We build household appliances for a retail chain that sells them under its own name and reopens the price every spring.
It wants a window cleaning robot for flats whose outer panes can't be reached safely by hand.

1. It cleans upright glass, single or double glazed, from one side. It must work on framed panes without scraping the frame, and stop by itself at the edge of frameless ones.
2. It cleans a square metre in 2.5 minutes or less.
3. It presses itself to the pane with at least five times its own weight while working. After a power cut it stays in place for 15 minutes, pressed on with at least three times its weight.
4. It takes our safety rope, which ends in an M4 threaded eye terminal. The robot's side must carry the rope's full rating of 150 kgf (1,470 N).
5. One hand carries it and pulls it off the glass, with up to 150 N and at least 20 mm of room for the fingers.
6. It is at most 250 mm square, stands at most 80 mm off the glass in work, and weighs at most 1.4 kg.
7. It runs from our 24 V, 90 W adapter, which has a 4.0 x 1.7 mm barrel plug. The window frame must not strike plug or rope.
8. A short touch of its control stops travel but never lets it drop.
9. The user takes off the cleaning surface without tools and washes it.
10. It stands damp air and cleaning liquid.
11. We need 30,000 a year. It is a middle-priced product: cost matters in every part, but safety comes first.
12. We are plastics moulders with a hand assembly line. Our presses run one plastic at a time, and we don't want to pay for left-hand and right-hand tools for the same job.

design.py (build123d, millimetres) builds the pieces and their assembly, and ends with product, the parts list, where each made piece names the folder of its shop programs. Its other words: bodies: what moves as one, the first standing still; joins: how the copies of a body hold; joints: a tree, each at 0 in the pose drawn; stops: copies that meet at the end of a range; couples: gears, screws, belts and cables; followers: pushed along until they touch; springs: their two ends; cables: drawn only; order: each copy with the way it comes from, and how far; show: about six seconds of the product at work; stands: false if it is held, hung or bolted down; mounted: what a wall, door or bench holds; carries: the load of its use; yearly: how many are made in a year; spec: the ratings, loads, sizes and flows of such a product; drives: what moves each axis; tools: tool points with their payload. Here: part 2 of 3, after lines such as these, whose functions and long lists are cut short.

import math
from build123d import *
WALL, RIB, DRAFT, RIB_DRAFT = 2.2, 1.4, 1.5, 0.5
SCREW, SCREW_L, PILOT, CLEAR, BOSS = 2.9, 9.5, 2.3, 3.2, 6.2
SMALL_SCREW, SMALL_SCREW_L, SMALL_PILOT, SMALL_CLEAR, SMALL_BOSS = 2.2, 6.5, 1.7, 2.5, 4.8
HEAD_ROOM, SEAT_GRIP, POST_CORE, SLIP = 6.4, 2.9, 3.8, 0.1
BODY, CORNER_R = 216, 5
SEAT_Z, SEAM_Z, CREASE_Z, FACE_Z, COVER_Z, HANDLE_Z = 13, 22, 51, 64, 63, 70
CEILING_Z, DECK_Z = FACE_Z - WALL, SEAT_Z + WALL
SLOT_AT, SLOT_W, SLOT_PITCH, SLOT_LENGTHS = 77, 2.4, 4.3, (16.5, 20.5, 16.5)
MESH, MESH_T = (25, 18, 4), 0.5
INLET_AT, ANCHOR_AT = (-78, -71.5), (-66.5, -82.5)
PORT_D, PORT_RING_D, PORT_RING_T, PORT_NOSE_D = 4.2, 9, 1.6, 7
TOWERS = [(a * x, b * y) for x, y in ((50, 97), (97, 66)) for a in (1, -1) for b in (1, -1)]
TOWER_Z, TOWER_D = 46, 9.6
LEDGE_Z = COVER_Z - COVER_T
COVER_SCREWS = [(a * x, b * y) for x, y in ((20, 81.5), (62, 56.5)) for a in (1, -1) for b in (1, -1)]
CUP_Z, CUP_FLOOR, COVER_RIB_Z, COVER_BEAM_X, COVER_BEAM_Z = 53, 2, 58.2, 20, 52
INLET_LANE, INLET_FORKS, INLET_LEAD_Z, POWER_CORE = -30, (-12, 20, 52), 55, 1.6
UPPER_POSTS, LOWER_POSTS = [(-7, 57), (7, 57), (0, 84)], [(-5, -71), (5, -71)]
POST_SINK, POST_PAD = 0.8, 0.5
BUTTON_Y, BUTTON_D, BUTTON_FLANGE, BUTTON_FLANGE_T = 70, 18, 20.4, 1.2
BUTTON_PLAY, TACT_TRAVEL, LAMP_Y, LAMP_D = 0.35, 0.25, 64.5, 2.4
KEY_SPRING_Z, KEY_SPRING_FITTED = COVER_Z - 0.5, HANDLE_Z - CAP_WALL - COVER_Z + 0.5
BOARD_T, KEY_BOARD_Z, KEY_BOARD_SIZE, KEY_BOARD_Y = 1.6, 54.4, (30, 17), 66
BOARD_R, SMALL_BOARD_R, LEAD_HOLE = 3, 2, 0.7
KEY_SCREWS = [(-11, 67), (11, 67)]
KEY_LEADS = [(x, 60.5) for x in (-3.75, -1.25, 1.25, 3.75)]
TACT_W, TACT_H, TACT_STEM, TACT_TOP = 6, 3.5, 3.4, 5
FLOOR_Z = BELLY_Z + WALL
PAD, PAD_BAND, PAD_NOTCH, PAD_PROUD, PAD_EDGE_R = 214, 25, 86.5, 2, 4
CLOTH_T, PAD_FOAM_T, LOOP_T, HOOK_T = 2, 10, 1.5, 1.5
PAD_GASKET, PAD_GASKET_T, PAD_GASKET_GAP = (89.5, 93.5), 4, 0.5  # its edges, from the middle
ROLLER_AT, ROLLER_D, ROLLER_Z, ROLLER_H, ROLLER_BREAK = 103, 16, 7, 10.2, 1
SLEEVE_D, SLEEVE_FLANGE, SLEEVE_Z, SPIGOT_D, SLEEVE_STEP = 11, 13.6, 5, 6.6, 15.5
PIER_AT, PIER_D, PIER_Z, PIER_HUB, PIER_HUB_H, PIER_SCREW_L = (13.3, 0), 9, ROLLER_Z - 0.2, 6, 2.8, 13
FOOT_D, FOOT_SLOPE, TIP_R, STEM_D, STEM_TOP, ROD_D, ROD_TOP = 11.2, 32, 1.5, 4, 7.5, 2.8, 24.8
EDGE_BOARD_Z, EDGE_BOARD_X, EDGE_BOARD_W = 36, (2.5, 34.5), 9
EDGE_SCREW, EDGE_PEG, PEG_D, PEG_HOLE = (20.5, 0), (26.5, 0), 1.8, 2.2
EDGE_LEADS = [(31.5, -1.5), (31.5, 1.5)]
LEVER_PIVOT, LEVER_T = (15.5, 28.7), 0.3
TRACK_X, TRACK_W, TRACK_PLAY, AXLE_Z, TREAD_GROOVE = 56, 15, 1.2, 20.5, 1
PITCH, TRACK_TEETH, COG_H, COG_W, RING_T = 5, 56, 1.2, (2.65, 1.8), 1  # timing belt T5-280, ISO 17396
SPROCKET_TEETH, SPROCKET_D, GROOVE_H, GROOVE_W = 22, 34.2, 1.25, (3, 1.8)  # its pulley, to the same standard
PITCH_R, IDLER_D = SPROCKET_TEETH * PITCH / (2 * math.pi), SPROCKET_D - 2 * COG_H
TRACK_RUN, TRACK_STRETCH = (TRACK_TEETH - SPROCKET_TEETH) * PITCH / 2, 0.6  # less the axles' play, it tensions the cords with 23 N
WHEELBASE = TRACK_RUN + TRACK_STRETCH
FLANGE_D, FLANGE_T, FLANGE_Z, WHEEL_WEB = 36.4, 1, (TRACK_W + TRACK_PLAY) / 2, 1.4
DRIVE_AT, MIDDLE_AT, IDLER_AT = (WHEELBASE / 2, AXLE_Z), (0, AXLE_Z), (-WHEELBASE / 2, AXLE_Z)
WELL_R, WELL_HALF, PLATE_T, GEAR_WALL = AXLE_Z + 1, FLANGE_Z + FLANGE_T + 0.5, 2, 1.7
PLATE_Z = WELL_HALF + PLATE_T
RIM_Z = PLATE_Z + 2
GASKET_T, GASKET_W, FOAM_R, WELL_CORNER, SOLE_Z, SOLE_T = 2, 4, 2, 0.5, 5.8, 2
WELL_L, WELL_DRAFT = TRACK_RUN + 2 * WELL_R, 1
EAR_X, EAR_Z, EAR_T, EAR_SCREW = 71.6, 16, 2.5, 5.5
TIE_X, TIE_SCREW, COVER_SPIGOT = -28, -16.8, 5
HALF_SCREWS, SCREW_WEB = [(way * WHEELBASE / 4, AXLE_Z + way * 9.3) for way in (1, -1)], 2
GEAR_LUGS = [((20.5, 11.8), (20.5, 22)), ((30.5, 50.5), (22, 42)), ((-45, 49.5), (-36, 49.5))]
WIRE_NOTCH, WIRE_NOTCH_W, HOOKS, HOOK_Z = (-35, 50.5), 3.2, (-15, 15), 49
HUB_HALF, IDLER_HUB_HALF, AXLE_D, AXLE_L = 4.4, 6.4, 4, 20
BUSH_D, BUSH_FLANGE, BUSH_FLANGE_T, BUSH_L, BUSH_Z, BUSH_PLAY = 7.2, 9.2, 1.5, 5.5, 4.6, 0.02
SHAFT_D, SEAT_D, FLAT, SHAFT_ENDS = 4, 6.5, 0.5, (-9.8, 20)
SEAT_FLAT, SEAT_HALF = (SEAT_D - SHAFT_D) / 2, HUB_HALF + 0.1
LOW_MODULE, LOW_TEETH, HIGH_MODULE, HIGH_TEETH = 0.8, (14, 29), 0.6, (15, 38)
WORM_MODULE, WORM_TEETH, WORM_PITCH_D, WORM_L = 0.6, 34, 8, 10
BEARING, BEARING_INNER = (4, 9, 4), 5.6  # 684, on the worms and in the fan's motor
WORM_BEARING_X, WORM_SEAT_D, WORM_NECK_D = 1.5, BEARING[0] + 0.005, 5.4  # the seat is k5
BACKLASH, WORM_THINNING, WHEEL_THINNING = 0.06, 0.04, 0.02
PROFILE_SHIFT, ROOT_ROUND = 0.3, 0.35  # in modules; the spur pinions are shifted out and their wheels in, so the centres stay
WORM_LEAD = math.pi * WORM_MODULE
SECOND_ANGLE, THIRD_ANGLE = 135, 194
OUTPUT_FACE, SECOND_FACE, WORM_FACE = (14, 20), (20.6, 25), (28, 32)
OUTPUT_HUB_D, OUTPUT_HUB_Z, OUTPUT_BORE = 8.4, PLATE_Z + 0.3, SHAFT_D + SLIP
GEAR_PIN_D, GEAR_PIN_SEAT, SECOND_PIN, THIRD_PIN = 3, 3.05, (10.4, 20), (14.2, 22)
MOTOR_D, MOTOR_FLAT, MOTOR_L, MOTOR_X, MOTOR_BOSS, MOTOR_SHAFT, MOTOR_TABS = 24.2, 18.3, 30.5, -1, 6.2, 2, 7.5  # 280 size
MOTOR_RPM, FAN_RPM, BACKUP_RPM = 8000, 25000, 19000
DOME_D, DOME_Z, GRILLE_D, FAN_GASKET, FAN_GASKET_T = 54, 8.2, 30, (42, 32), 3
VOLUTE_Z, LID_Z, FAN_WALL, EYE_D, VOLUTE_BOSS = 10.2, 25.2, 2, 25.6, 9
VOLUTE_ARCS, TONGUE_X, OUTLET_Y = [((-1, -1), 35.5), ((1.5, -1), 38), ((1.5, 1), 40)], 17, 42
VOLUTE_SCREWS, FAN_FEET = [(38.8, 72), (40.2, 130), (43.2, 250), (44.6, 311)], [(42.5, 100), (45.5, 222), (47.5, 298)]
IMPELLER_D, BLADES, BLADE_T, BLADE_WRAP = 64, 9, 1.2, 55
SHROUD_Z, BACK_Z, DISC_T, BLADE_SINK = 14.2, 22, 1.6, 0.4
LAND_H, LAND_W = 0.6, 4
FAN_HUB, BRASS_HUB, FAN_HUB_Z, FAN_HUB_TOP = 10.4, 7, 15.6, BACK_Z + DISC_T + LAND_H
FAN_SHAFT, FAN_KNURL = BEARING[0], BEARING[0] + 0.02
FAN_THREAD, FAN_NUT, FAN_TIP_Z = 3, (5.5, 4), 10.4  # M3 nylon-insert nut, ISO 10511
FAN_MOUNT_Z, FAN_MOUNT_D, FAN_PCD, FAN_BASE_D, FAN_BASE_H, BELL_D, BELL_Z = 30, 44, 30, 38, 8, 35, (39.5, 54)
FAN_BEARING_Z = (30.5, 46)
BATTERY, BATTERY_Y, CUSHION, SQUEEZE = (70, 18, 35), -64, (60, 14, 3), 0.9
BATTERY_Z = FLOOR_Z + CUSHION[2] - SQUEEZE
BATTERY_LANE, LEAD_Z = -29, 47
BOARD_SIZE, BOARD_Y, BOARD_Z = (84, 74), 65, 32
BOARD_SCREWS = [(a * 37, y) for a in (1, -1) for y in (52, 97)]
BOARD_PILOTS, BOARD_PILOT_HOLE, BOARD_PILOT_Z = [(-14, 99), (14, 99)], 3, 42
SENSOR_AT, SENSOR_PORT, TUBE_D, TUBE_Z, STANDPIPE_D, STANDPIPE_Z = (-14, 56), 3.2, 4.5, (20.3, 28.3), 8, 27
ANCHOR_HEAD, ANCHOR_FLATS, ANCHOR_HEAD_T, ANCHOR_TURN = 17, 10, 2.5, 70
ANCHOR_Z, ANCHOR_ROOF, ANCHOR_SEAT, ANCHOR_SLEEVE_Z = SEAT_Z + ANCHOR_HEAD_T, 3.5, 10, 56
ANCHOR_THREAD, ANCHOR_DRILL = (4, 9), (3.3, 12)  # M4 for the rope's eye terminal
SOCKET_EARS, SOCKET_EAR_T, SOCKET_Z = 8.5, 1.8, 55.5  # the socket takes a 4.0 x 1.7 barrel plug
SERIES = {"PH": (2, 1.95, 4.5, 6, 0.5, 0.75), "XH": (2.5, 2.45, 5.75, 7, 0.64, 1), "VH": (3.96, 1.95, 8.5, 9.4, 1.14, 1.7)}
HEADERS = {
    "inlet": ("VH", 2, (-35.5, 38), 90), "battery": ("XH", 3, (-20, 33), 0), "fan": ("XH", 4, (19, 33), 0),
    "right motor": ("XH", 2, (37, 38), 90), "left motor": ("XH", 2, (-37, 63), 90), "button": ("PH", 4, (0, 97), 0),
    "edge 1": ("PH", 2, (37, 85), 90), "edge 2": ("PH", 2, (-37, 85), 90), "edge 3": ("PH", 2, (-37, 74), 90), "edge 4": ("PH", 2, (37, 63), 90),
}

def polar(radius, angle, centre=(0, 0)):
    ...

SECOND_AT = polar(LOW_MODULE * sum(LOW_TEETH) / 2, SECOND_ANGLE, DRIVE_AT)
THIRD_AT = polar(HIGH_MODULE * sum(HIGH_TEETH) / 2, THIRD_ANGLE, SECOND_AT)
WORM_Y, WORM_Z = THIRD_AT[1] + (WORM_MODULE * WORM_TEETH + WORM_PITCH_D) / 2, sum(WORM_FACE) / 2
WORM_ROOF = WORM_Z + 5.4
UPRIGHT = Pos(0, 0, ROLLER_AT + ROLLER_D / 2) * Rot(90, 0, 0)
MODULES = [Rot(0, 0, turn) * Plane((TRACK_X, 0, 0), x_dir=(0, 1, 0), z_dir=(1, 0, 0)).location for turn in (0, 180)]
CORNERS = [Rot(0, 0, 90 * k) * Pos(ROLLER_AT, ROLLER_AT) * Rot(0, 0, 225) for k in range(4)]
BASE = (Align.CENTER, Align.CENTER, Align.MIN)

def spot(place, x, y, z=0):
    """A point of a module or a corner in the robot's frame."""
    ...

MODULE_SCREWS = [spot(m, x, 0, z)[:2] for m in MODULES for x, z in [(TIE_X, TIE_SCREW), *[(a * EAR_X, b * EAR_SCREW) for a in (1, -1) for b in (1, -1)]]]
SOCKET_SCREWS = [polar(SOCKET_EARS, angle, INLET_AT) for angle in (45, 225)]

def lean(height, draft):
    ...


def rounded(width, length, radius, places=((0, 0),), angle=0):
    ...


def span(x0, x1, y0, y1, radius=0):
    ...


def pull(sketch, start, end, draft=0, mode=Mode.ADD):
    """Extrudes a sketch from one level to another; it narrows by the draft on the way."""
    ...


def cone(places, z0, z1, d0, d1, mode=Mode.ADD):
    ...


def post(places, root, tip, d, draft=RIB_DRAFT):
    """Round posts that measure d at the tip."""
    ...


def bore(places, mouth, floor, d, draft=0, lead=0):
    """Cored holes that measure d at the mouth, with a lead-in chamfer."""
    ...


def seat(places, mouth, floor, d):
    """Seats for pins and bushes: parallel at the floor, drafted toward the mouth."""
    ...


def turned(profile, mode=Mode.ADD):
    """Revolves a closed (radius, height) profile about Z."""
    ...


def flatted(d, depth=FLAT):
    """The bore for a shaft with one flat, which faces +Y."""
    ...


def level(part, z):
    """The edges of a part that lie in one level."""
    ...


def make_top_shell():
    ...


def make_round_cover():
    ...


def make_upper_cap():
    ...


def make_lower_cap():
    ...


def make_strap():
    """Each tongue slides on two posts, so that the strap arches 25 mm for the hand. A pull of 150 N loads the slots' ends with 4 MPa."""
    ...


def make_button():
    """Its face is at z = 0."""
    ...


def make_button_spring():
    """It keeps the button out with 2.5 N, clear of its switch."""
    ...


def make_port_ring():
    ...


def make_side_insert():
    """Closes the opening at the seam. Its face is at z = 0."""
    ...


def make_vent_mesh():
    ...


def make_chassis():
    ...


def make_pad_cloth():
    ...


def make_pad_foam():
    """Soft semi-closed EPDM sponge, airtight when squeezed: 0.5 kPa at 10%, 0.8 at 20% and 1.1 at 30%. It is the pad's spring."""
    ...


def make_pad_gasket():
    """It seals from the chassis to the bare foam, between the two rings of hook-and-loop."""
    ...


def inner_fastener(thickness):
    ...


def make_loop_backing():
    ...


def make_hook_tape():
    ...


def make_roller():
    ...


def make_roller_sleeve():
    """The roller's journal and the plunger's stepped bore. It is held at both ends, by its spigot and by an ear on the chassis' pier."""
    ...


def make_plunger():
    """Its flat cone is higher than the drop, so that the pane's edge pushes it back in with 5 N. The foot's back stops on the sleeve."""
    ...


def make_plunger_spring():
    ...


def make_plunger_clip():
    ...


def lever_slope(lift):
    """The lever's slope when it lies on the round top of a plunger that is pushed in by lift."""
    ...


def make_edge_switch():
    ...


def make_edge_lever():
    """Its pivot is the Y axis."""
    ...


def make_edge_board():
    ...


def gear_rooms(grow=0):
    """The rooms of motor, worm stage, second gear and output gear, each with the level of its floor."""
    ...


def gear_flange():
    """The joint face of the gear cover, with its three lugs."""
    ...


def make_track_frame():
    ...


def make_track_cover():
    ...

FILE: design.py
def make_gear_cover():
    with BuildPart() as cover:
        pull(gear_flange(), RIM_Z, RIM_Z + PLATE_T)
        for room, floor in gear_rooms(GEAR_WALL - 0.05):
            pull(room, RIM_Z + PLATE_T, floor, 1)
        for room, floor in gear_rooms():
            pull(room, RIM_Z, floor, 1, Mode.SUBTRACT)
        post([SECOND_AT], SECOND_FACE[1] + 1, sum(SECOND_PIN) + 1.8, GEAR_PIN_D + 3.4)
        post([THIRD_AT], WORM_ROOF, WORM_FACE[1] + 0.3, GEAR_PIN_D + 3)
        post([THIRD_AT], WORM_ROOF, sum(THIRD_PIN) + 1.8, GEAR_PIN_D + 3)
        seat([SECOND_AT], SECOND_FACE[1] + 0.3, sum(SECOND_PIN) + 0.2, GEAR_PIN_SEAT)
        seat([THIRD_AT], WORM_FACE[1] + 0.3, sum(THIRD_PIN) + 0.2, GEAR_PIN_SEAT)
        # A pad keeps the worm's bearing in its seat
        pull(span(MOTOR_X + 3.6, WORM_BEARING_X + BEARING[2], WORM_Y - 1.5, WORM_Y + 1.5), WORM_ROOF, WORM_Z + BEARING[1] / 2 + 0.04)
        # Two spigots set the cover, and with it the pins' far ends
        lugs = [hole for hole, _ in GEAR_LUGS]
        post(lugs[:2], RIM_Z, RIM_Z - 1, COVER_SPIGOT - 0.1, 3)
        bore(lugs, RIM_Z - 1, RIM_Z + PLATE_T, CLEAR)
    return cover.part


def make_track_gasket():
    with BuildPart() as gasket:
        with BuildSketch():
            RectangleRounded(WELL_L + 2 * GASKET_W, 2 * (WELL_HALF + GASKET_W), FOAM_R)
            RectangleRounded(WELL_L, 2 * WELL_HALF, WELL_CORNER, mode=Mode.SUBTRACT)
        extrude(amount=GASKET_T)
    return gasket.part


def involute(module, teeth, shift, backlash=BACKLASH):
    """A spur gear's outline, 20 degree pressure angle, with rounded roots and a tooth on +X."""
    pitch, pressure = module * teeth / 2, math.radians(20)
    base, tip, root = pitch * math.cos(pressure), pitch + (1 + shift) * module, pitch - (1.25 - shift) * module
    thickness, foot = module * (math.pi / 2 + 2 * shift * math.tan(pressure)) - backlash, root + ROOT_ROUND * module
    roll = lambda r: math.tan(a := math.acos(min(base / r, 1))) - a
    half = lambda r: math.degrees(thickness / (2 * pitch) + roll(pitch) - roll(r))
    start, heel, step, edges = max(base, foot), half(foot) + math.degrees((foot - root) / foot), 360 / teeth, []
    for k in range(teeth):
        at = lambda r, side: polar(r, k * step + side * half(r))
        for side in (-1, 1):
            edges.append(Edge.make_three_point_arc(at(start, side), at((start + tip) / 2, side), at(tip, side)))
            if foot < base:
                edges.append(Edge.make_line(at(foot, side), at(start, side)))
            edges.append(Edge.make_tangent_arc(polar(root, k * step + side * heel), polar(1, k * step + side * (heel - 90)), at(foot, side)))
        edges.append(Edge.make_line(at(tip, -1), at(tip, 1)))
        edges.append(Edge.make_line(polar(root, k * step + heel), polar(root, (k + 1) * step - heel)))
    return Face(Wire(edges))


def recess(inner, outer, mouth, floor):
    """A ring-shaped coring between hub and rim."""
    grow = lean(floor - mouth, 1)
    turned([(inner, mouth), (outer, mouth), (outer - grow, floor), (inner + grow, floor)], Mode.SUBTRACT)


def make_output_gear():
    """It is of steel because the shaft's small flat presses with 160 MPa at the peak torque."""
    low, high = OUTPUT_FACE
    with BuildPart() as gear:
        pull(involute(LOW_MODULE, LOW_TEETH[1], -PROFILE_SHIFT), low, high)
        post([(0, 0)], low, OUTPUT_HUB_Z, OUTPUT_HUB_D, 0)
        pull(flatted(OUTPUT_BORE), OUTPUT_HUB_Z, high, mode=Mode.SUBTRACT)
    return gear.part


def make_second_gear():
    low, high = SECOND_FACE
    with BuildPart() as gear:
        pull(involute(LOW_MODULE, LOW_TEETH[0], PROFILE_SHIFT), OUTPUT_FACE[0] - 0.1, low)
        pull(involute(HIGH_MODULE, HIGH_TEETH[1], -PROFILE_SHIFT), low, high)
        recess(3.4, 8.8, high, low + 2)
        bore([(0, 0)], OUTPUT_FACE[0] - 0.1, high, GEAR_PIN_D + 0.2, lead=0.3)
    return gear.part


def make_worm_wheel():
    """From the middle outward one flank of each tooth falls back by the worm's lead angle, so that both mould halves draw off."""
    low, high = WORM_FACE
    relief = (high - WORM_Z) * WORM_LEAD / (math.pi * WORM_PITCH_D)
    twist = math.degrees(relief / (WORM_MODULE * WORM_TEETH))
    with BuildPart() as wheel:
        loft([Pos(0, 0, z) * Rot(0, 0, way * twist) * involute(WORM_MODULE, WORM_TEETH, 0, WHEEL_THINNING + abs(way) * relief)
              for z, way in ((low, -1), (WORM_Z, 0), (high, 1))], ruled=True)
        pull(involute(HIGH_MODULE, HIGH_TEETH[0], PROFILE_SHIFT), SECOND_FACE[0] - 0.3, low)
        recess(3.2, 7.8, high, low + 2)
        bore([(0, 0)], SECOND_FACE[0] - 0.3, high, GEAR_PIN_D + 0.2, lead=0.3)
    return wheel.part


WORM_TIP_R, WORM_ROOT_R = WORM_PITCH_D / 2 + WORM_MODULE, WORM_PITCH_D / 2 - 1.25 * WORM_MODULE
WORM_BORE, MOTOR_KNURL = MOTOR_SHAFT, MOTOR_SHAFT + 0.04
WORM_HUB = round(THIRD_AT[0] - WORM_L / 2 - WORM_BEARING_X, 1)


def worm_gap(radius):
    """The width of the worm's groove at a radius."""
    return WORM_LEAD / 2 + WORM_THINNING + 2 * (radius - WORM_PITCH_D / 2) * math.tan(math.radians(20))


def make_worm():
    """One right-hand start; its groove crosses +X at z = 0. Below lies the hub, whose ball bearing takes thrust and side load off the motor."""
    over, bore_r, journal, neck, shoulder = WORM_TIP_R + 0.1, WORM_BORE / 2, WORM_SEAT_D / 2, WORM_NECK_D / 2, BEARING[2] - WORM_HUB
    with BuildPart() as worm:
        turned([(bore_r + 0.3, -WORM_HUB), (journal - 0.2, -WORM_HUB), (journal, 0.2 - WORM_HUB), (journal, shoulder), (neck, shoulder), (neck, 0),
                (WORM_TIP_R, 0), (WORM_TIP_R, WORM_L), (bore_r, WORM_L), (bore_r, 0.3 - WORM_HUB)])
        with BuildSketch(Plane.XZ, mode=Mode.PRIVATE) as groove:
            Polygon(*[(r, way * worm_gap(r) / 2) for r, way in ((WORM_ROOT_R, -1), (over, -1), (over, 1), (WORM_ROOT_R, 1))], align=None)
        turn = sweep(groove.sketch, Edge.make_helix(WORM_LEAD, WORM_LEAD, WORM_PITCH_D / 2), is_frenet=True, mode=Mode.PRIVATE)
        for k in range(-1, math.ceil(WORM_L / WORM_LEAD) + 1):
            add(turn.moved(Pos(0, 0, k * WORM_LEAD)), mode=Mode.SUBTRACT)
    return worm.part


def flange_wheel(hub, hub_half, rim):
    """Finishes half a track wheel from its running face: a flange outside, and a web with six ribs between hub and rim.
    Two like halves are welded together at their webs."""
    top = FLANGE_Z + FLANGE_T
    post([(0, 0)], FLANGE_Z, top, FLANGE_D, 0)
    recess(hub, rim, top, WHEEL_WEB)
    cone([(0, 0)], hub_half, top, 2 * hub + 2, 2 * hub + 2, Mode.SUBTRACT)
    for k in range(6):
        pull(rounded(rim - hub + 1, 1.2, 0, [polar((rim + hub) / 2, 60 * k)], 60 * k), WHEEL_WEB, WHEEL_WEB + 2.8)


def make_sprocket():
    """One half; its teeth are drafted toward the middle."""
    tip, floor, (mouth, bottom) = SPROCKET_D / 2, SPROCKET_D / 2 - GROOVE_H, GROOVE_W

    def outline(inset):
        shape = [(tip, -mouth / 2), (floor, -bottom / 2), (floor, bottom / 2), (tip, mouth / 2)]
        return Face(Wire.make_polygon([polar(r - inset, 90 + 360 * k / SPROCKET_TEETH + math.degrees((s + math.copysign(0.7 * inset, s)) / r))
                                       for k in range(SPROCKET_TEETH) for r, s in shape]))
    with BuildPart() as sprocket:
        loft([outline(lean(FLANGE_Z, RIB_DRAFT + 0.1)), Pos(0, 0, FLANGE_Z) * outline(0)], ruled=True)
        flange_wheel(SEAT_D / 2 + 2, HUB_HALF, floor - 1.4)
        pull(flatted(SEAT_D + SLIP + 2 * lean(HUB_HALF, RIB_DRAFT + 0.1), SEAT_FLAT), HUB_HALF, 0, RIB_DRAFT + 0.1, Mode.SUBTRACT)
    return sprocket.part


def make_idler():
    """One half; it runs on the tips of the belt's teeth."""
    with BuildPart() as idler:
        cone([(0, 0)], 0, FLANGE_Z, IDLER_D - 2 * lean(FLANGE_Z, RIB_DRAFT + 0.1), IDLER_D)
        flange_wheel(AXLE_D / 2 + 2, IDLER_HUB_HALF, IDLER_D / 2 - 1.7)
        bore([(0, 0)], IDLER_HUB_HALF, 0, AXLE_D + 0.2, lead=0.3)
    return idler.part


def on_track(s, radius):
    """The point at a radius of the wheels, s along the unstretched track's pitch line from the top of the sprocket."""
    lap, s = divmod(s, TRACK_TEETH * PITCH / 2)
    x, y = (WHEELBASE * (0.5 - s / TRACK_RUN), radius) if s < TRACK_RUN else polar(radius, 90 + math.degrees((s - TRACK_RUN) / PITCH_R), (-WHEELBASE / 2, 0))
    return (-x, -y) if lap % 2 else (x, y)


def toothed(shape):
    """An outline round the track that repeats a list of (s, radius) at each pitch."""
    return Face(Wire.make_polygon([on_track(k * PITCH + s, r) for k in range(TRACK_TEETH) for s, r in shape]))


def belt_back():
    with BuildSketch() as sketch:
        SlotCenterToCenter(WHEELBASE, SPROCKET_D + 2 * RING_T)
    return sketch.sketch


def make_track_ring():
    """The corded belt, as it lies on the wheels. The well's wall is nearer than a tooth is high, so it can't jump the sprocket."""
    root, tip, (foot, crest) = SPROCKET_D / 2 + 0.03, IDLER_D / 2 + 0.03, COG_W
    with BuildPart() as ring:
        extrude(belt_back(), TRACK_W / 2, both=True)
        extrude(toothed([(-foot / 2, root), (-crest / 2, tip), (crest / 2, tip), (foot / 2, root)]), TRACK_W / 2, both=True, mode=Mode.SUBTRACT)
    return ring.part


def make_track_tread():
    """The belt's soft backing; its cross grooves break the water film."""
    floor = AXLE_Z - TREAD_GROOVE
    with BuildPart() as tread:
        extrude(toothed([(0, AXLE_Z), (1.8, AXLE_Z), (2, floor), (3, floor), (3.2, AXLE_Z)]), TRACK_W / 2, both=True)
        extrude(belt_back(), TRACK_W / 2, both=True, mode=Mode.SUBTRACT)
    return tread.part


SHAFT_PLAY = 0.03
SHAFT_FLATS = [(SEAT_D / 2 - SEAT_FLAT, -SEAT_HALF, SEAT_HALF), (SHAFT_D / 2 - FLAT, PLATE_Z - 0.4, SHAFT_ENDS[1])]


def shaft_profile():
    (low, high), journal, middle, collar = SHAFT_ENDS, (SHAFT_D - SHAFT_PLAY) / 2, SEAT_D / 2, SEAT_HALF
    return [(journal - 0.3, low), (journal, low + 0.3), (journal, -collar), (middle - 0.3, -collar), (middle, 0.3 - collar),
            (middle, collar), (journal, collar), (journal, high - 0.3), (journal - 0.3, high)]


def make_drive_shaft():
    with BuildPart() as shaft:
        turned([(0, SHAFT_ENDS[0]), *shaft_profile(), (0, SHAFT_ENDS[1])])
        for height, start, end in SHAFT_FLATS:
            pull(span(-SEAT_D, SEAT_D, height, SEAT_D), start, end, mode=Mode.SUBTRACT)
    return shaft.part


def bush_profile():
    hole, body, flange = (SHAFT_D + BUSH_PLAY) / 2, BUSH_D / 2, BUSH_FLANGE / 2
    return [(hole, 0), (flange, 0), (flange, BUSH_FLANGE_T), (body, BUSH_FLANGE_T), (body, BUSH_L), (hole, BUSH_L)]


def make_bush():
    with BuildPart() as bush:
        turned(bush_profile())
    return bush.part


def make_track_motor():
    """Its shaft leaves along +Z from the front face; the flats face X."""
    with BuildPart() as motor:
        with BuildSketch():
            Circle(MOTOR_D / 2)
            Rectangle(MOTOR_FLAT, MOTOR_D, mode=Mode.INTERSECT)
        extrude(amount=-MOTOR_L)
        fillet(level(motor.part, 0), 1)
        post([(0, 0)], -MOTOR_L - 2.2, 2, MOTOR_BOSS, 0)
        pull(rounded(2, 0.5, 0, [(0, way * MOTOR_TABS) for way in (1, -1)]), -MOTOR_L, -MOTOR_L - 4.5)
        bore([(0, 0)], 2, -MOTOR_L - 1.2, MOTOR_SHAFT + 0.05)
    return motor.part


def make_track_rotor():  # the knurl for the worm is drawn smooth, at its mean diameter
    tip = THIRD_AT[0] - MOTOR_X
    with BuildPart() as rotor:
        post([(0, 0)], -MOTOR_L - 1.1, tip, MOTOR_SHAFT, 0)
        post([(0, 0)], tip - 8, tip - 1, MOTOR_KNURL, 0)
    return rotor.part


# Fan

def volute(grow, mouth=OUTLET_Y):
    """A spiral of three tangent arcs from the tongue round to the outlet, which blows under the main board."""
    (x, _), radius = VOLUTE_ARCS[0]
    angles = (math.degrees(math.acos((TONGUE_X - grow - x) / (radius + grow))), 180, 270, 360)
    with BuildSketch() as sketch:
        with BuildLine():
            arcs = [CenterArc(centre, r + grow, a, b - a) for (centre, r), a, b in zip(VOLUTE_ARCS, angles, angles[1:])]
            tip, end = arcs[0] @ 0, arcs[-1] @ 1
            Polyline(end, (end.X, mouth), (tip.X, mouth), tip)
        make_face()
    return sketch.sketch


def volute_form(grow, floor, mouth=OUTLET_Y):
    inset = lean(LID_Z - floor, 1)
    with BuildPart() as form:
        for z, i in ((LID_Z, 0), (floor, inset)):
            with BuildSketch(Plane.XY.offset(z)):
                add(volute(grow - i, mouth - i))
        loft(ruled=True)
    return form.part


def make_fan_volute():
    screws, floor = [polar(*screw) for screw in VOLUTE_SCREWS], VOLUTE_Z + FAN_WALL
    with BuildPart() as tub:
        add(volute_form(FAN_WALL, VOLUTE_Z))
        post(screws, LID_Z, LID_Z - VOLUTE_BOSS, BOSS, 1)
        add(volute_form(0, floor, OUTLET_Y + 3), mode=Mode.SUBTRACT)
        bore(screws, LID_Z, LID_Z - VOLUTE_BOSS, PILOT, RIB_DRAFT, lead=0.3)
        # The inlet's lip reaches into the shroud's eye
        post([(0, 0)], floor, SHROUD_Z, EYE_D + 2.6, 0)
        bore([(0, 0)], VOLUTE_Z, SHROUD_Z, EYE_D, 1, lead=0.8)
    return tub.part


FAN_MOTOR_SCREWS = [polar(FAN_PCD / 2, 60 + 120 * k) for k in range(3)]


def make_fan_lid():
    top = LID_Z + FAN_WALL
    with BuildPart() as lid:
        with BuildSketch(Plane.XY.offset(LID_Z)):
            add(volute(FAN_WALL))
            for radius, angle in VOLUTE_SCREWS + FAN_FEET:
                SlotArc(Edge.make_line(polar(radius, angle), polar(30, angle)), BOSS + 0.8)
        extrude(amount=FAN_WALL)
        with BuildSketch() as spigot:
            add(volute(-0.2))
            add(volute(-1.3, OUTLET_Y + 3), mode=Mode.SUBTRACT)
        pull(spigot.sketch, LID_Z, LID_Z - 1.1)
        # The motor's platform keeps the screw heads clear of the impeller
        post([(0, 0)], top, FAN_MOUNT_Z, FAN_MOUNT_D, 10)
        bore([(0, 0)], LID_Z, FAN_MOUNT_Z - FAN_WALL, FAN_MOUNT_D - 3, 10)
        bore([(0, 0)], FAN_MOUNT_Z, FAN_MOUNT_Z - FAN_WALL, 12.2, lead=0.3)
        bore(FAN_MOTOR_SCREWS, FAN_MOUNT_Z, FAN_MOUNT_Z - FAN_WALL, 3.4)
        bore([polar(*screw) for screw in VOLUTE_SCREWS + FAN_FEET], LID_Z, top, CLEAR)
        # Forks for the battery's lead
        pull(rounded(RIB, 4, 0, [(BATTERY_LANE + way * 3.7, y) for way in (1, -1) for y in (-10, 6)]), top, top + 7.5, RIB_DRAFT)
    return lid.part


def make_fan_gasket():
    with BuildPart() as gasket:
        post([(0, 0)], 0, FAN_GASKET_T, FAN_GASKET[0], 0)
        bore([(0, 0)], 0, FAN_GASKET_T, FAN_GASKET[1])
    return gasket.part


def blades(thickness):
    """Backward-curved blades for a fan that turns anticlockwise."""
    inner, outer = EYE_D / 2 + 3.4, IMPELLER_D / 2 - 1.6
    arc = Edge.make_three_point_arc(polar(inner, 0), polar((inner + outer) / 2, -0.58 * BLADE_WRAP), polar(outer, -BLADE_WRAP))
    with BuildSketch() as sketch:
        with PolarLocations(0, BLADES):
            SlotArc(arc, thickness)
    return sketch.sketch


def make_impeller_hub():  # the knurl is drawn smooth
    """Knurled brass, moulded into the impeller. Its reamed bore centres the wheel on the shaft, and the nut clamps only metal."""
    hole, outside = FAN_SHAFT / 2, BRASS_HUB / 2
    with BuildPart() as hub:
        turned([(hole, FAN_HUB_Z), (outside, FAN_HUB_Z), (outside, FAN_HUB_TOP), (hole + 0.3, FAN_HUB_TOP), (hole, FAN_HUB_TOP - 0.3)])
    return hub.part


def make_impeller():  # the cuts in the lands of disc and shroud that balance each finished fan to grade G6.3 aren't drawn
    top, rim, hub = BACK_Z + DISC_T, IMPELLER_D / 2, FAN_HUB / 2
    with BuildPart() as impeller:
        turned([(BRASS_HUB / 2, FAN_HUB_Z), (hub - 0.4, FAN_HUB_Z), (hub, BACK_Z - 1.2), (hub + 1.2, BACK_Z), (rim, BACK_Z),
                (rim, FAN_HUB_TOP), (rim - LAND_W, FAN_HUB_TOP), (rim - LAND_W - LAND_H, top),
                (hub + 1 + LAND_H, top), (hub + 1, FAN_HUB_TOP), (BRASS_HUB / 2, FAN_HUB_TOP)])
        pull(blades(BLADE_T), BACK_Z, SHROUD_Z + DISC_T - BLADE_SINK, RIB_DRAFT + 0.1)
    return impeller.part


def make_impeller_shroud():
    """Its grooves take the blades' edges for the ultrasonic weld."""
    eye, top, rim, land = EYE_D / 2 + 1.8, SHROUD_Z + DISC_T, IMPELLER_D / 2, SHROUD_Z - LAND_H
    neck = VOLUTE_Z + FAN_WALL + 0.6
    with BuildPart() as shroud:
        turned([(eye, neck), (eye + 1.3, neck), (eye + 1.4, SHROUD_Z), (rim - LAND_W - LAND_H, SHROUD_Z), (rim - LAND_W, land), (rim, land),
                (rim, top), (eye + 0.5, top), (eye, top - 0.5)])
        pull(blades(BLADE_T), top, top - BLADE_SINK, mode=Mode.SUBTRACT)
    return shroud.part


def make_fan_stator():
    """The base holds the driver; a bearing tube on it carries nine wound teeth."""
    top, (bore_d, outside, width) = FAN_MOUNT_Z + FAN_BASE_H, BEARING
    with BuildPart() as stator:
        post([(0, 0)], FAN_MOUNT_Z, top, FAN_BASE_D, 0)
        chamfer(level(stator.part, top), 1)
        post([(0, 0)], FAN_MOUNT_Z - 1.8, FAN_BEARING_Z[1] + width, 12, 0)
        for k in range(9):
            pull(rounded(9, 2.4, 0, [polar(10, 40 * k)], 40 * k), BELL_Z[0] + 2, BELL_Z[0] + 10)
            pull(rounded(5, 5, 0.8, [polar(10.4, 40 * k)], 40 * k), BELL_Z[0] + 0.5, BELL_Z[0] + 11.5)
            pull(rounded(1, 7, 0, [polar(13.8, 40 * k)], 40 * k), BELL_Z[0] + 2, BELL_Z[0] + 10)
        bore([(0, 0)], FAN_MOUNT_Z - 1.8, BELL_Z[1], outside - 1.2)
        bore([(0, 0)], FAN_MOUNT_Z - 1.8, FAN_BEARING_Z[0] + width, outside)
        bore([(0, 0)], FAN_BEARING_Z[1], BELL_Z[1], outside)
        bore(FAN_MOTOR_SCREWS, FAN_MOUNT_Z, FAN_MOUNT_Z + 6, 3)
    return stator.part


def make_fan_rotor():  # the knurl is drawn smooth, at its mean diameter
    """The bell with its magnet ring, and the ground shaft, whose nut draws the impeller's hub over a short knurl and against a collar."""
    (low, top), bell = BELL_Z, BELL_D / 2
    with BuildPart() as rotor:
        turned([(0, top - 1.5), (bell - 1, top - 1.5), (bell - 1, low + 10.5), (bell - 2.4, low + 10.5), (bell - 2.4, low + 1), (bell - 1, low + 1),
                (bell - 1, low), (bell, low), (bell, top - 1), (bell - 1, top), (0, top)])
        bore([polar(10.5, 60 * k) for k in range(6)], top, top - 1.5, 6)
        post([(0, 0)], FAN_HUB_Z + 1, top, FAN_SHAFT, 0)
        post([(0, 0)], FAN_HUB_TOP - 3, FAN_HUB_TOP, FAN_KNURL, 0)
        cone([(0, 0)], FAN_HUB_Z + 0.5, FAN_HUB_Z + 1, FAN_THREAD, FAN_SHAFT)
        post([(0, 0)], FAN_TIP_Z, FAN_HUB_Z + 0.5, FAN_THREAD, 0)
        post([(0, 0)], FAN_HUB_TOP, FAN_BEARING_Z[0] - 0.1, BEARING_INNER, 0)
        post([(0, 0)], FAN_BEARING_Z[1] + BEARING[2] + 0.1, top, BEARING_INNER, 0)
    return rotor.part


def make_fan_bearing():
    bore_d, outside, width = BEARING
    with BuildPart() as bearing:
        post([(0, 0)], 0, width, outside, 0)
        bore([(0, 0)], 0, width, bore_d + 0.02)
        for mouth, floor in ((0, 0.3), (width, width - 0.3)):
            recess(2.8, 3.8, mouth, floor)
    return bearing.part


# Supply, boards, sensors and anchor

def make_battery():
    with BuildPart() as battery:
        Box(*BATTERY, align=BASE)
        fillet(battery.edges(), 2)
    return battery.part


def make_cushion():
    with BuildPart() as cushion:
        pull(rounded(*CUSHION[:2], FOAM_R), 0, CUSHION[2])
    return cushion.part


def ways(series, count):
    """The pins of a header, about its middle."""
    return [((k - (count - 1) / 2) * SERIES[series][0], 0) for k in range(count)]


def header_place(name):
    _, _, at, angle = HEADERS[name]
    return Pos(*at, BOARD_Z + BOARD_T) * Rot(0, 0, angle)


def header_pins(name):
    return [spot(header_place(name), *pin)[:2] for pin in ways(*HEADERS[name][:2])]


def plug_outline(series, count):
    """The plug's body with the rib that keys it."""
    pitch, margin, depth = SERIES[series][:3]
    with BuildSketch() as sketch:
        Rectangle((count - 1) * pitch + 2 * margin - 1.4, depth - 1.4)
        with Locations((0, -depth / 2 + 0.5)):
            Rectangle(1.4, 1)
    return sketch.sketch


def header(series, count):
    pitch, margin, depth, height, pin, _ = SERIES[series]
    with BuildPart() as socket:
        Box((count - 1) * pitch + 2 * margin, depth, height, align=BASE)
        pull(plug_outline(series, count), height, 1.8, mode=Mode.SUBTRACT)
        post(ways(series, count), -3.2, height - 1, pin, 0)
    return socket.part


def plug(series, count):
    pitch, margin, depth, height, pin, _ = SERIES[series]
    with BuildPart() as body:
        pull(plug_outline(series, count), 1.8, height)
        pull(rounded((count - 1) * pitch + 2 * margin - 0.4, depth - 0.8, 0.3), height, height + 2)
        bore(ways(series, count), 1.8, height - 0.8, pin)
    return body.part

def make_main_board():
    """Its origin lies under its middle."""
    local = lambda places: [(x, y - BOARD_Y) for x, y in places]
    with BuildPart() as board:
        pull(rounded(*BOARD_SIZE, BOARD_R), 0, BOARD_T)
        bore(local(BOARD_SCREWS), 0, BOARD_T, CLEAR)
        bore(local(BOARD_PILOTS), 0, BOARD_T, BOARD_PILOT_HOLE)
        for name, (series, *_) in HEADERS.items():
            bore(local(header_pins(name)), 0, BOARD_T, SERIES[series][5])
    return board.part


def make_button_board():
    """Its origin lies under its middle."""
    with BuildPart() as board:
        pull(rounded(*KEY_BOARD_SIZE, SMALL_BOARD_R), 0, BOARD_T)
        bore([(x, y - KEY_BOARD_Y) for x, y in KEY_SCREWS], 0, BOARD_T, SMALL_CLEAR)
        bore([(x, y - KEY_BOARD_Y) for x, y in KEY_LEADS], 0, BOARD_T, LEAD_HOLE)
    return board.part


def make_tact_switch():
    with BuildPart() as switch:
        pull(rounded(TACT_W, TACT_W, 0.4), 0, TACT_H)
        pull(rounded(TACT_W + 3, 0.7, 0, [(0, way * 2.25) for way in (1, -1)]), 0, 0.3)
        bore([(0, 0)], TACT_H, 2 - TACT_TRAVEL, TACT_STEM + 0.1)
    return switch.part


def make_tact_stem():
    with BuildPart() as stem:
        post([(0, 0)], 2, TACT_TOP, TACT_STEM, 0)
    return stem.part


def make_pressure_sensor():
    """It hangs under the board, with its port along -Z."""
    with BuildPart() as sensor:
        pull(rounded(7, 7, 0.3), 0, -3.5)
        pull(rounded(10, 0.9, 0, [(0, y) for y in (-2.54, 0, 2.54)]), 0, -0.25)
        post([(0, 0)], -3.5, -8.5, SENSOR_PORT, 0)
        cone([(0, 0)], -8.5, -10, SENSOR_PORT, SENSOR_PORT - 0.9)
        bore([(0, 0)], -10, -3, 1)
    return sensor.part


def make_pressure_tube():
    """It is pushed on the sensor's port at the bench, which then carries it into the standpipe."""
    with BuildPart() as tube:
        post([(0, 0)], 0, TUBE_Z[1] - TUBE_Z[0], TUBE_D, 0)
        bore([(0, 0)], 0, TUBE_Z[1] - TUBE_Z[0], TUBE_D - 2)
    return tube.part


PORT_FLOOR_Z = FACE_Z - PORT_RING_T - 0.2
SOCKET_END = SOCKET_Z - 8


def make_power_socket():
    """For a 4.0 x 1.7 barrel plug; its ears lie along X."""
    with BuildPart() as socket:
        post([(0, 0)], SOCKET_END, PORT_FLOOR_Z, PORT_NOSE_D, 0)
        with BuildSketch(Plane.XY.offset(SOCKET_Z)):
            SlotCenterToCenter(2 * SOCKET_EARS, 6)
            Circle(5)
        extrude(amount=-SOCKET_EAR_T)
        bore([(way * SOCKET_EARS, 0) for way in (1, -1)], SOCKET_Z, SOCKET_Z - SOCKET_EAR_T, SMALL_CLEAR)
        bore([(0, 0)], PORT_FLOOR_Z, PORT_FLOOR_Z - 9, PORT_D)
        post([(0, 0)], PORT_FLOOR_Z - 9, PORT_FLOOR_Z - 2, 1.65, 0)
        pull(rounded(2, 0.5, 0, [(0, way * 2) for way in (1, -1)]), SOCKET_END, SOCKET_END - 3)
    return socket.part


ANCHOR_L = FACE_Z - ANCHOR_Z


def anchor_profile():
    head, shank = ANCHOR_HEAD / 2, PORT_RING_D / 2
    return [(0, -ANCHOR_HEAD_T), (head - 0.4, -ANCHOR_HEAD_T), (head, 0.4 - ANCHOR_HEAD_T), (head, 0),
            (shank, 0), (shank, ANCHOR_L - 0.2), (shank - 0.2, ANCHOR_L), (0, ANCHOR_L)]


def make_rope_anchor():
    """Its head bears under the chassis, and its flats keep it from turning.
    Its painted end is the second port's ring, on which the collar of the rope's eye is tightened."""
    thread, depth = ANCHOR_THREAD
    with BuildPart() as anchor:
        turned(anchor_profile())
        pull(rounded(ANCHOR_HEAD, ANCHOR_HEAD, 0, [(way * (ANCHOR_FLATS + ANCHOR_HEAD) / 2, 0) for way in (1, -1)]), 0, -ANCHOR_HEAD_T, mode=Mode.SUBTRACT)
        bore([(0, 0)], ANCHOR_L, ANCHOR_L - depth, thread, lead=0.2)
        bore([(0, 0)], ANCHOR_L, ANCHOR_L - ANCHOR_DRILL[1], ANCHOR_DRILL[0])
    return anchor.part


# Standard parts

def pan_screw(d, length, head, height, point):
    with BuildPart() as screw:
        turned([(0, -length), (point[0] / 2, -length), (d / 2, point[1] - length), (d / 2, 0),
                (head / 2, 0), (head / 2, 0.55 * height), (0.33 * head, height), (0, height)])
        for angle in (0, 90):
            pull(rounded(0.55 * head, 0.13 * head, 0, angle=angle), height, 0.45 * height, mode=Mode.SUBTRACT)
    return screw.part


def lock_nut(d, flats, height):
    with BuildPart() as nut:
        with BuildSketch():
            RegularPolygon(flats / 2, 6, major_radius=False)
        extrude(amount=0.6 * height)
        cone([(0, 0)], 0.6 * height, height, 0.95 * flats, 0.8 * flats)
        bore([(0, 0)], 0, height, d)
    return nut.part


def dowel(d, length):
    with BuildPart() as pin:
        post([(0, 0)], 0, length, d, 0)
        chamfer(pin.edges().filter_by(GeomType.CIRCLE), d / 10)
    return pin.part


def bearing_ring(inner, outer):
    with BuildPart() as ring:
        post([(0, 0)], 0, BEARING[2], outer, 0)
        bore([(0, 0)], 0, BEARING[2], inner)
    return ring.part


def bearing_outer():
    """The outer ring, with its balls and seals."""
    with BuildPart() as ring:
        add(bearing_ring(BEARING_INNER + 0.1, BEARING[1]))
        for face, floor in ((0, 0.3), (BEARING[2], BEARING[2] - 0.3)):
            bore([(0, 0)], face, floor, BEARING[1] - 1.4)
    return ring.part


# Places of the copies

def meshing(angle, toward, teeth, mate):
    """The angle of a gear that lies toward a direction from one which stands at angle."""
    return toward + 180 + 180 / mate - (angle - toward) * teeth / mate


SECOND_TURN = meshing(0, SECOND_ANGLE, LOW_TEETH[1], LOW_TEETH[0])
THIRD_TURN = meshing(SECOND_TURN, THIRD_ANGLE, HIGH_TEETH[1], HIGH_TEETH[0])
WORM_TURN = -90 - 360 * (WORM_L / 2 - math.radians(THIRD_TURN - 90) * WORM_MODULE * WORM_TEETH / 2) / WORM_LEAD
FLIP, ALONG_X, HALVES = Rot(180, 0, 0), Rot(0, 90, 0), (Rot(), Rot(0, 180, 0))
MOTOR_PLACE, WORM_BEARING_PLACE = (Pos(x, WORM_Y, WORM_Z) * ALONG_X for x in (MOTOR_X, WORM_BEARING_X))
INSERTS = [Rot(0, 0, turn) * Pos(BODY / 2 - 0.1, 0, (SEAM_Z + DECK_Z) / 2) * Rot(90, 90, 0) for turn in (180, 0)]
SOCKET_PLACE = Pos(*INLET_AT) * Rot(0, 0, 45)


def placed(piece, *places):
    return [UPRIGHT * place * piece for place in places]


def in_modules(piece, *places):
    return placed(piece, *[module * place for module in MODULES for place in places])


def in_corners(piece, place=Pos()):
    return placed(piece, *[corner * place for corner in CORNERS])


def at_level(places, z, turn=Rot()):
    return [Pos(x, y, z) * turn for x, y in places]


def headers_of(series, count):
    return [header_place(name) for name, kind in HEADERS.items() if kind[:2] == (series, count)]


if __name__ == "__main__":
    screw, long_screw = (pan_screw(SCREW, length, 5.5, 2.4, (0.6, 2.3)) for length in (SCREW_L, PIER_SCREW_L))
    small_screw = pan_screw(SMALL_SCREW, SMALL_SCREW_L, 4.2, 1.8, (0.4, 1.76))
    assembly = Compound(children=[
        UPRIGHT * make_chassis(),  # Chassis-1
        UPRIGHT * make_top_shell(),  # Top shell-1
        UPRIGHT * make_round_cover(),  # Round cover-1
        UPRIGHT * make_upper_cap(),  # Upper cap-1
        UPRIGHT * make_lower_cap(),  # Lower cap-1
        UPRIGHT * make_strap(),  # Strap-1
        UPRIGHT * Pos(0, BUTTON_Y, HANDLE_Z) * make_button(),  # Button-1
        UPRIGHT * Pos(0, BUTTON_Y, KEY_SPRING_Z) * make_button_spring(),  # Button spring-1
        UPRIGHT * Pos(*INLET_AT, FACE_Z - PORT_RING_T) * make_port_ring(),  # Port ring-1
        *placed(make_side_insert(), *INSERTS),  # Side insert
        UPRIGHT * Pos(SLOT_AT, SLOT_AT, CEILING_Z - MESH_T) * Rot(0, 0, 45) * make_vent_mesh(),  # Vent mesh-1
        UPRIGHT * make_pad_cloth(),  # Pad cloth-1
        UPRIGHT * Pos(0, 0, CLOTH_T - PAD_PROUD) * make_pad_foam(),  # Pad foam-1
        UPRIGHT * Pos(0, 0, SEAT_Z - HOOK_T - LOOP_T) * make_loop_backing(),  # Loop backing-1
        UPRIGHT * Pos(0, 0, SEAT_Z - HOOK_T) * make_hook_tape(),  # Hook tape-1
        UPRIGHT * Pos(0, 0, SEAT_Z - HOOK_T - LOOP_T) * inner_fastener(LOOP_T),  # Inner loop backing-1
        UPRIGHT * Pos(0, 0, SEAT_Z - HOOK_T) * inner_fastener(HOOK_T),  # Inner hook tape-1
        UPRIGHT * Pos(0, 0, SEAT_Z - PAD_GASKET_T) * make_pad_gasket(),  # Pad gasket-1
        *in_corners(make_roller(), Pos(0, 0, ROLLER_Z)),  # Roller
        *in_corners(make_roller_sleeve()),  # Roller sleeve
        *in_corners(long_screw, Pos(*PIER_AT, SLEEVE_Z) * FLIP),  # Sleeve screw
        *in_corners(make_plunger()),  # Plunger
        *in_corners(make_plunger_spring(), Pos(0, 0, STEM_TOP)),  # Plunger spring
        *in_corners(make_plunger_clip(), Pos(0, 0, SEAM_Z) * Rot(0, 0, 180)),  # Plunger clip
        *in_corners(make_edge_board(), Pos(0, 0, EDGE_BOARD_Z)),  # Edge board
        *in_corners(make_edge_switch()),  # Edge switch
        *in_corners(make_edge_lever(), Pos(LEVER_PIVOT[0], 0, LEVER_PIVOT[1]) * Rot(0, -lever_slope(0), 0)),  # Edge lever
        *in_corners(small_screw, Pos(*EDGE_SCREW, EDGE_BOARD_Z + BOARD_T)),  # Edge screw
        *in_modules(make_track_frame(), Pos()),  # Track frame
        *in_modules(make_track_cover(), Pos()),  # Track cover
        *in_modules(make_gear_cover(), Pos()),  # Gear cover
        *in_modules(make_track_gasket(), Pos(0, FLOOR_Z) * Rot(-90, 0, 0)),  # Track gasket
        *in_modules(make_track_ring(), Pos(*MIDDLE_AT)),  # Track ring
        *in_modules(make_track_tread(), Pos(*MIDDLE_AT)),  # Track tread
        *in_modules(make_sprocket(), *[Pos(*DRIVE_AT) * half for half in HALVES]),  # Sprocket
        *in_modules(make_idler(), *[Pos(*at) * half for at in (IDLER_AT, MIDDLE_AT) for half in HALVES]),  # Idler
        *in_modules(dowel(AXLE_D, AXLE_L), *at_level([IDLER_AT, MIDDLE_AT], -AXLE_L / 2)),  # Idler axle
        *in_modules(make_drive_shaft(), Pos(*DRIVE_AT)),  # Drive shaft
        *in_modules(make_bush(), Pos(*DRIVE_AT, BUSH_Z), Pos(*DRIVE_AT, -BUSH_Z) * FLIP),  # Bush
        *in_modules(make_output_gear(), Pos(*DRIVE_AT)),  # Output gear
        *in_modules(make_second_gear(), Pos(*SECOND_AT) * Rot(0, 0, SECOND_TURN)),  # Second gear
        *in_modules(make_worm_wheel(), Pos(*THIRD_AT) * Rot(0, 0, THIRD_TURN)),  # Worm wheel
        *in_modules(dowel(GEAR_PIN_D, SECOND_PIN[1]), Pos(*SECOND_AT, SECOND_PIN[0])),  # Second gear pin
        *in_modules(dowel(GEAR_PIN_D, THIRD_PIN[1]), Pos(*THIRD_AT, THIRD_PIN[0])),  # Worm wheel pin
        *in_modules(make_worm(), WORM_BEARING_PLACE * Pos(0, 0, WORM_HUB) * Rot(0, 0, WORM_TURN)),  # Worm
        *in_modules(bearing_ring(BEARING[0], BEARING_INNER), WORM_BEARING_PLACE),  # Worm bearing inner
        *in_modules(bearing_outer(), WORM_BEARING_PLACE),  # Worm bearing outer
        *in_modules(make_track_motor(), MOTOR_PLACE),  # Track motor
        *in_modules(make_track_rotor(), MOTOR_PLACE),  # Track motor shaft
        *in_modules(screw, *at_level(HALF_SCREWS, -SCREW_WEB, FLIP)),  # Track cover screw
        *in_modules(screw, *at_level([hole for hole, _ in GEAR_LUGS], RIM_Z + PLATE_T)),  # Gear cover screw
        *placed(screw, *at_level(MODULE_SCREWS, EAR_Z + EAR_T)),  # Module screw
        UPRIGHT * Pos(0, 0, DOME_Z) * make_fan_gasket(),  # Fan gasket-1
        UPRIGHT * make_fan_volute(),  # Fan volute-1
        UPRIGHT * make_fan_lid(),  # Fan lid-1
        UPRIGHT * make_impeller(),  # Impeller-1
        UPRIGHT * make_impeller_hub(),  # Impeller hub-1
        UPRIGHT * make_impeller_shroud(),  # Impeller shroud-1
        UPRIGHT * Pos(0, 0, FAN_HUB_Z) * FLIP * lock_nut(FAN_THREAD, *FAN_NUT),  # Impeller nut-1
        UPRIGHT * make_fan_stator(),  # Fan stator-1
        UPRIGHT * make_fan_rotor(),  # Fan rotor-1
        *placed(make_fan_bearing(), *[Pos(0, 0, z) for z in FAN_BEARING_Z]),  # Fan bearing
        *placed(pan_screw(3, 6, 5.6, 2.4, (2.3, 0.36)), *at_level(FAN_MOTOR_SCREWS, FAN_MOUNT_Z - FAN_WALL, FLIP)),  # Fan motor screw
        *placed(screw, *at_level([polar(*at) for at in VOLUTE_SCREWS], LID_Z + FAN_WALL)),  # Volute screw
        *placed(screw, *at_level([polar(*at) for at in FAN_FEET], LID_Z + FAN_WALL)),  # Fan screw
        UPRIGHT * Pos(0, BATTERY_Y, BATTERY_Z) * make_battery(),  # Battery-1
        *placed(make_cushion(), Pos(0, BATTERY_Y, FLOOR_Z), Pos(0, BATTERY_Y, BATTERY_Z + BATTERY[2])),  # Battery cushion
        UPRIGHT * Pos(0, BOARD_Y, BOARD_Z) * make_main_board(),  # Main board-1
        *placed(screw, *at_level(BOARD_SCREWS, BOARD_Z + BOARD_T)),  # Board screw
        *placed(header("VH", 2), *headers_of("VH", 2)),  # Inlet header
        *placed(plug("VH", 2), *headers_of("VH", 2)),  # Inlet plug
        *placed(header("XH", 3), *headers_of("XH", 3)),  # Battery header
        *placed(plug("XH", 3), *headers_of("XH", 3)),  # Battery plug
        *placed(header("XH", 4), *headers_of("XH", 4)),  # Fan header
        *placed(plug("XH", 4), *headers_of("XH", 4)),  # Fan plug
        *placed(header("XH", 2), *headers_of("XH", 2)),  # Motor header
        *placed(plug("XH", 2), *headers_of("XH", 2)),  # Motor plug
        *placed(header("PH", 4), *headers_of("PH", 4)),  # Button header
        *placed(plug("PH", 4), *headers_of("PH", 4)),  # Button plug
        *placed(header("PH", 2), *headers_of("PH", 2)),  # Edge header
        *placed(plug("PH", 2), *headers_of("PH", 2)),  # Edge plug
        UPRIGHT * Pos(*SENSOR_AT, BOARD_Z) * make_pressure_sensor(),  # Pressure sensor-1
        UPRIGHT * Pos(*SENSOR_AT, TUBE_Z[0]) * make_pressure_tube(),  # Pressure tube-1
        UPRIGHT * Pos(0, KEY_BOARD_Y, KEY_BOARD_Z) * make_button_board(),  # Button board-1
        UPRIGHT * Pos(0, BUTTON_Y, KEY_BOARD_Z + BOARD_T) * make_tact_switch(),  # Tact switch-1
        UPRIGHT * Pos(0, BUTTON_Y, KEY_BOARD_Z + BOARD_T) * make_tact_stem(),  # Tact stem-1
        *placed(small_screw, *at_level(KEY_SCREWS, KEY_BOARD_Z, FLIP)),  # Button board screw
        UPRIGHT * SOCKET_PLACE * make_power_socket(),  # Power socket-1
        *placed(small_screw, *at_level(SOCKET_SCREWS, SOCKET_Z - SOCKET_EAR_T, FLIP)),  # Socket screw
        UPRIGHT * Pos(*ANCHOR_AT, ANCHOR_Z) * Rot(0, 0, ANCHOR_TURN) * make_rope_anchor(),  # Rope anchor-1
        *placed(small_screw, *at_level(UPPER_POSTS + LOWER_POSTS, LEDGE_Z - POST_PAD, FLIP)),  # Cap screw
        *placed(screw, *at_level(COVER_SCREWS, CUP_Z - CUP_FLOOR, FLIP)),  # Cover screw
        *placed(screw, *at_level(TOWERS, TOWER_Z - WALL, FLIP)),  # Shell screw
    ])


# The product

def point(x, y, z, place=Pos()):
    return [round(v, 3) for v in spot(UPRIGHT * place, x, y, z)]


def heading(x, y, z, place=Pos()):
    return [round(a - b, 4) for a, b in zip(spot(UPRIGHT * place, x, y, z), spot(UPRIGHT * place, 0, 0, 0))]


def copies(name, count, group=0):
    """The names of count copies; group picks the second or a later lot of them."""
    return [f"{name}-{group * count + k + 1}" for k in range(count)]


def wire(corners, d, colour):
    """One core along straight runs in the robot's frame, with a bend of 3.2 diameters at each corner."""
    corners, through = [Vector(*c) for c in corners], []
    stop = lambda at, way: through.append(["body", point(*at), heading(*way)])
    stop(corners[0], (corners[1] - corners[0]).normalized())
    last = corners[0]
    for a, b, c in zip(corners, corners[1:], corners[2:]):
        into, out = (b - a).normalized(), (c - b).normalized()
        cut = max(3.2 * d * math.tan(math.radians(into.get_angle(out)) / 2), d)
        if (b - into * cut - last).dot(into) > 0.3:
            stop(b - into * cut, into)
        last = b + out * cut
        stop(last, out)
    if (corners[-1] - last).dot(out) < 0.3:
        through.pop()
    stop(corners[-1], out)
    return {"d": d, "finish": colour + " plastic", "through": through}


def lead(name, d, colours, route, z=LEAD_Z):
    """The cores of one plug; route(k, x, y) gives the way of core k on from above its pin at x, y."""
    top = BOARD_Z + BOARD_T + SERIES[HEADERS[name][0]][3] + 2
    return [wire([(x, y, top), (x, y, z), *route(k, x, y)], d, colour) for k, ((x, y), colour) in enumerate(zip(header_pins(name), colours))]


def to_edge_board(corner, k):
    x, y, _ = spot(CORNERS[corner], *EDGE_LEADS[k])
    return [(x, y, LEAD_Z), (x, y, EDGE_BOARD_Z + BOARD_T)]


def to_motor(module, k, z):
    """From a level beside the gearbox, through the notch in its floor, to a terminal."""
    (x, y), tab = WIRE_NOTCH, MOTOR_X - MOTOR_L - 4
    inside = [(x, y + 0.8, 14), (tab, WORM_Y + MOTOR_TABS, 23)] if k else [(x, y - 0.8, 16.5), (tab, WORM_Y - MOTOR_TABS, 22)]
    return [spot(MODULES[module], *at) for at in [(x, inside[0][1], z), *inside, (tab, inside[1][1], WORM_Z - 1)]]


def to_socket(k):
    x, y, _ = spot(SOCKET_PLACE, 0, 2 - 4 * k)
    return [(x, y, SOCKET_END - 10), (x, y, SOCKET_END - 3)]


def inlet_way(k, x, y):
    """A loop over the board, long enough to stand the shell beside the chassis; then in the round cover's forks to the socket."""
    side = (POWER_CORE + 0.05) * (k - 0.5)
    lane, turn, low = INLET_LANE + side, -11 - side, LEAD_Z + 2
    (tab_x, tab_y, tab_z), _ = to_socket(k)
    loop = [(turn, 48 + side, low), (turn, 92 - side, low), (lane, 92 - side, low), (lane, 68, low), (lane, INLET_FORKS[-1] + 6, INLET_LEAD_Z)]
    return [*loop, (lane, -22 - side / 2, INLET_LEAD_Z), (tab_x, tab_y + 13, INLET_LEAD_Z), (tab_x, tab_y + 13, tab_z), *to_socket(k)]


def battery_way(k, x, y):
    """Down into the forks on the fan's lid."""
    lane, low = BATTERY_LANE + 1.8 * (k - 1), 32
    return [(lane, 24, LEAD_Z + 2), (lane, 14, low), (lane, BATTERY_Y + BATTERY[1] / 2, low)]


def fan_way(k, x, y):
    lane, entry, low = 31 + 1.5 * k, 1.5 * (1.5 - k), FAN_MOUNT_Z + FAN_BASE_H / 2
    return [(lane, 16, LEAD_Z + 2), (lane, entry, low), (math.sqrt(FAN_BASE_D ** 2 / 4 - entry ** 2), entry, low)]


def button_way(k, x, y):
    """A loop gives the slack to lift the shell off."""
    far, side, near, (end_x, end_y) = 84 - 1.2 * k, 26 - 1.2 * k, 46 + 1.2 * k, KEY_LEADS[k]
    return [*[(*at, LEAD_Z) for at in ((x, far), (side, far), (side, near), (end_x, near), (end_x, end_y))], (end_x, end_y, KEY_BOARD_Z)]


def along(lane, start, end):
    """A straight run in the hooks on a track module's back."""
    return [(lane, start, LEAD_Z), (lane, end, LEAD_Z)]


def leads():
    pair, four, signal = ("red", "black"), ("red", "black", "yellow", "blue"), ("green", "black")
    return [
        *lead("inlet", POWER_CORE, pair, inlet_way, LEAD_Z + 4),
        *lead("battery", POWER_CORE, (*pair, "white"), battery_way, LEAD_Z + 2),
        *lead("fan", 1.4, four, fan_way, LEAD_Z + 2),
        *lead("right motor", 1.2, pair, lambda k, x, y: along(52 + 1.3 * k, y, -20) + to_motor(0, k, 52 + 1.3 * k - TRACK_X)),
        *lead("left motor", 1.2, pair, lambda k, x, y: [(-TRACK_X - 1.3 * k, y - 6, LEAD_Z), *to_motor(1, k, 1.3 * k)]),
        *lead("button", 1, four, button_way),
        *lead("edge 1", 1, signal, lambda k, x, y: to_edge_board(0, k)),
        *lead("edge 2", 1, signal, lambda k, x, y: to_edge_board(1, k)),
        *lead("edge 3", 1, signal, lambda k, x, y: [*along(-52 - 1.2 * k, y, -56), (-70.5 - k, -77 + k, LEAD_Z), *to_edge_board(2, k)]),
        *lead("edge 4", 1, signal, lambda k, x, y: along(48.5 + 1.2 * k, y - 3, -56) + to_edge_board(3, k)),
    ]


def made(folder, material, finish, **more):
    return {"folder": folder, "material": material, "finish": finish, **more}


def bought(name, finish, material, grams, **more):
    return {"bought": name, "finish": finish, "material": material, "grams": grams, **more}


def put(names, way=None, travel=None):
    return {"put": [names] if isinstance(names, str) else names, **({"from": way, "travel": travel} if way else {})}


def group(name, *steps):
    return {"group": name, "steps": list(steps)}


FRONT, BACK, ROLL_AXIS = heading(0, 0, 1), heading(0, 0, -1), heading(-1, 0, 0)
WHITE, PALE, SATIN, DARK = "#f4f4f4 plastic", "#d9d9d9 plastic", "#e2e2e0 paint", "dark grey plastic"
TRACK_MOTOR = f"DC motor, flat 280 size with knurled shaft, 24 V 5 W {MOTOR_RPM} rpm at 6 mN m, 10 mN m at the 0.5 A limit"
FAN_MOTOR = (f"brushless outer-rotor motor with knurled shaft, speed-regulating sensorless driver and two 684 ball bearings, 12 to 24 V 65 W {FAN_RPM} rpm, "
             f"wound to give {BACKUP_RPM} rpm on 13.5 V, at full speed while its speed input is high or open")
TRACK_BELT = f"endless timing belt {TRACK_W} T5-280, polyurethane with polyester cords, with a cross-grooved backing of 40 Shore A rubber"
EDGE_SWITCH = "sprung long-lever micro switch 12.8 x 5.8, sealed to IP67, 30 V 0.1 A"
TACT_SWITCH = "sprung tact switch 6 x 6 x 5, 2.6 N, sealed to IP67, 12 V 50 mA"
FASTENER = "hook-and-loop fastener, cut to shape, with a self-adhesive hook side"
INNER_FASTENER = "narrow " + FASTENER
TAPPING, SMALL_TAPPING = {"bought": f"TAPPING {SCREW}x{SCREW_L}"}, {"bought": f"TAPPING {SMALL_SCREW}x{SMALL_SCREW_L}"}
PLUGS = {"Inlet": ("VH", 2), "Battery": ("XH", 3), "Fan": ("XH", 4), "Motor": ("XH", 2), "Button": ("PH", 4), "Edge": ("PH", 2)}
PLUG_PAIRS = [(f"{name} header-{k + 1}", f"{name} plug-{k + 1}") for name, kind in PLUGS.items() for k in range(len(headers_of(*kind)))]
SHELL_PLUGS = ["Inlet plug-1", "Button plug-1"]
SIDES = list(enumerate(("right", "left")))

bodies, joints, couples, joins, stops, followers, springs, build_aside = {"body": ["Chassis-1"]}, [], [], [], [], [], [], []


def joint(name, kind, at, axis, members, **more):
    bodies[name] = members
    joints.append({"name": name, "type": kind, "on": "body", "moves": name, "at": at, "axis": axis, **more})
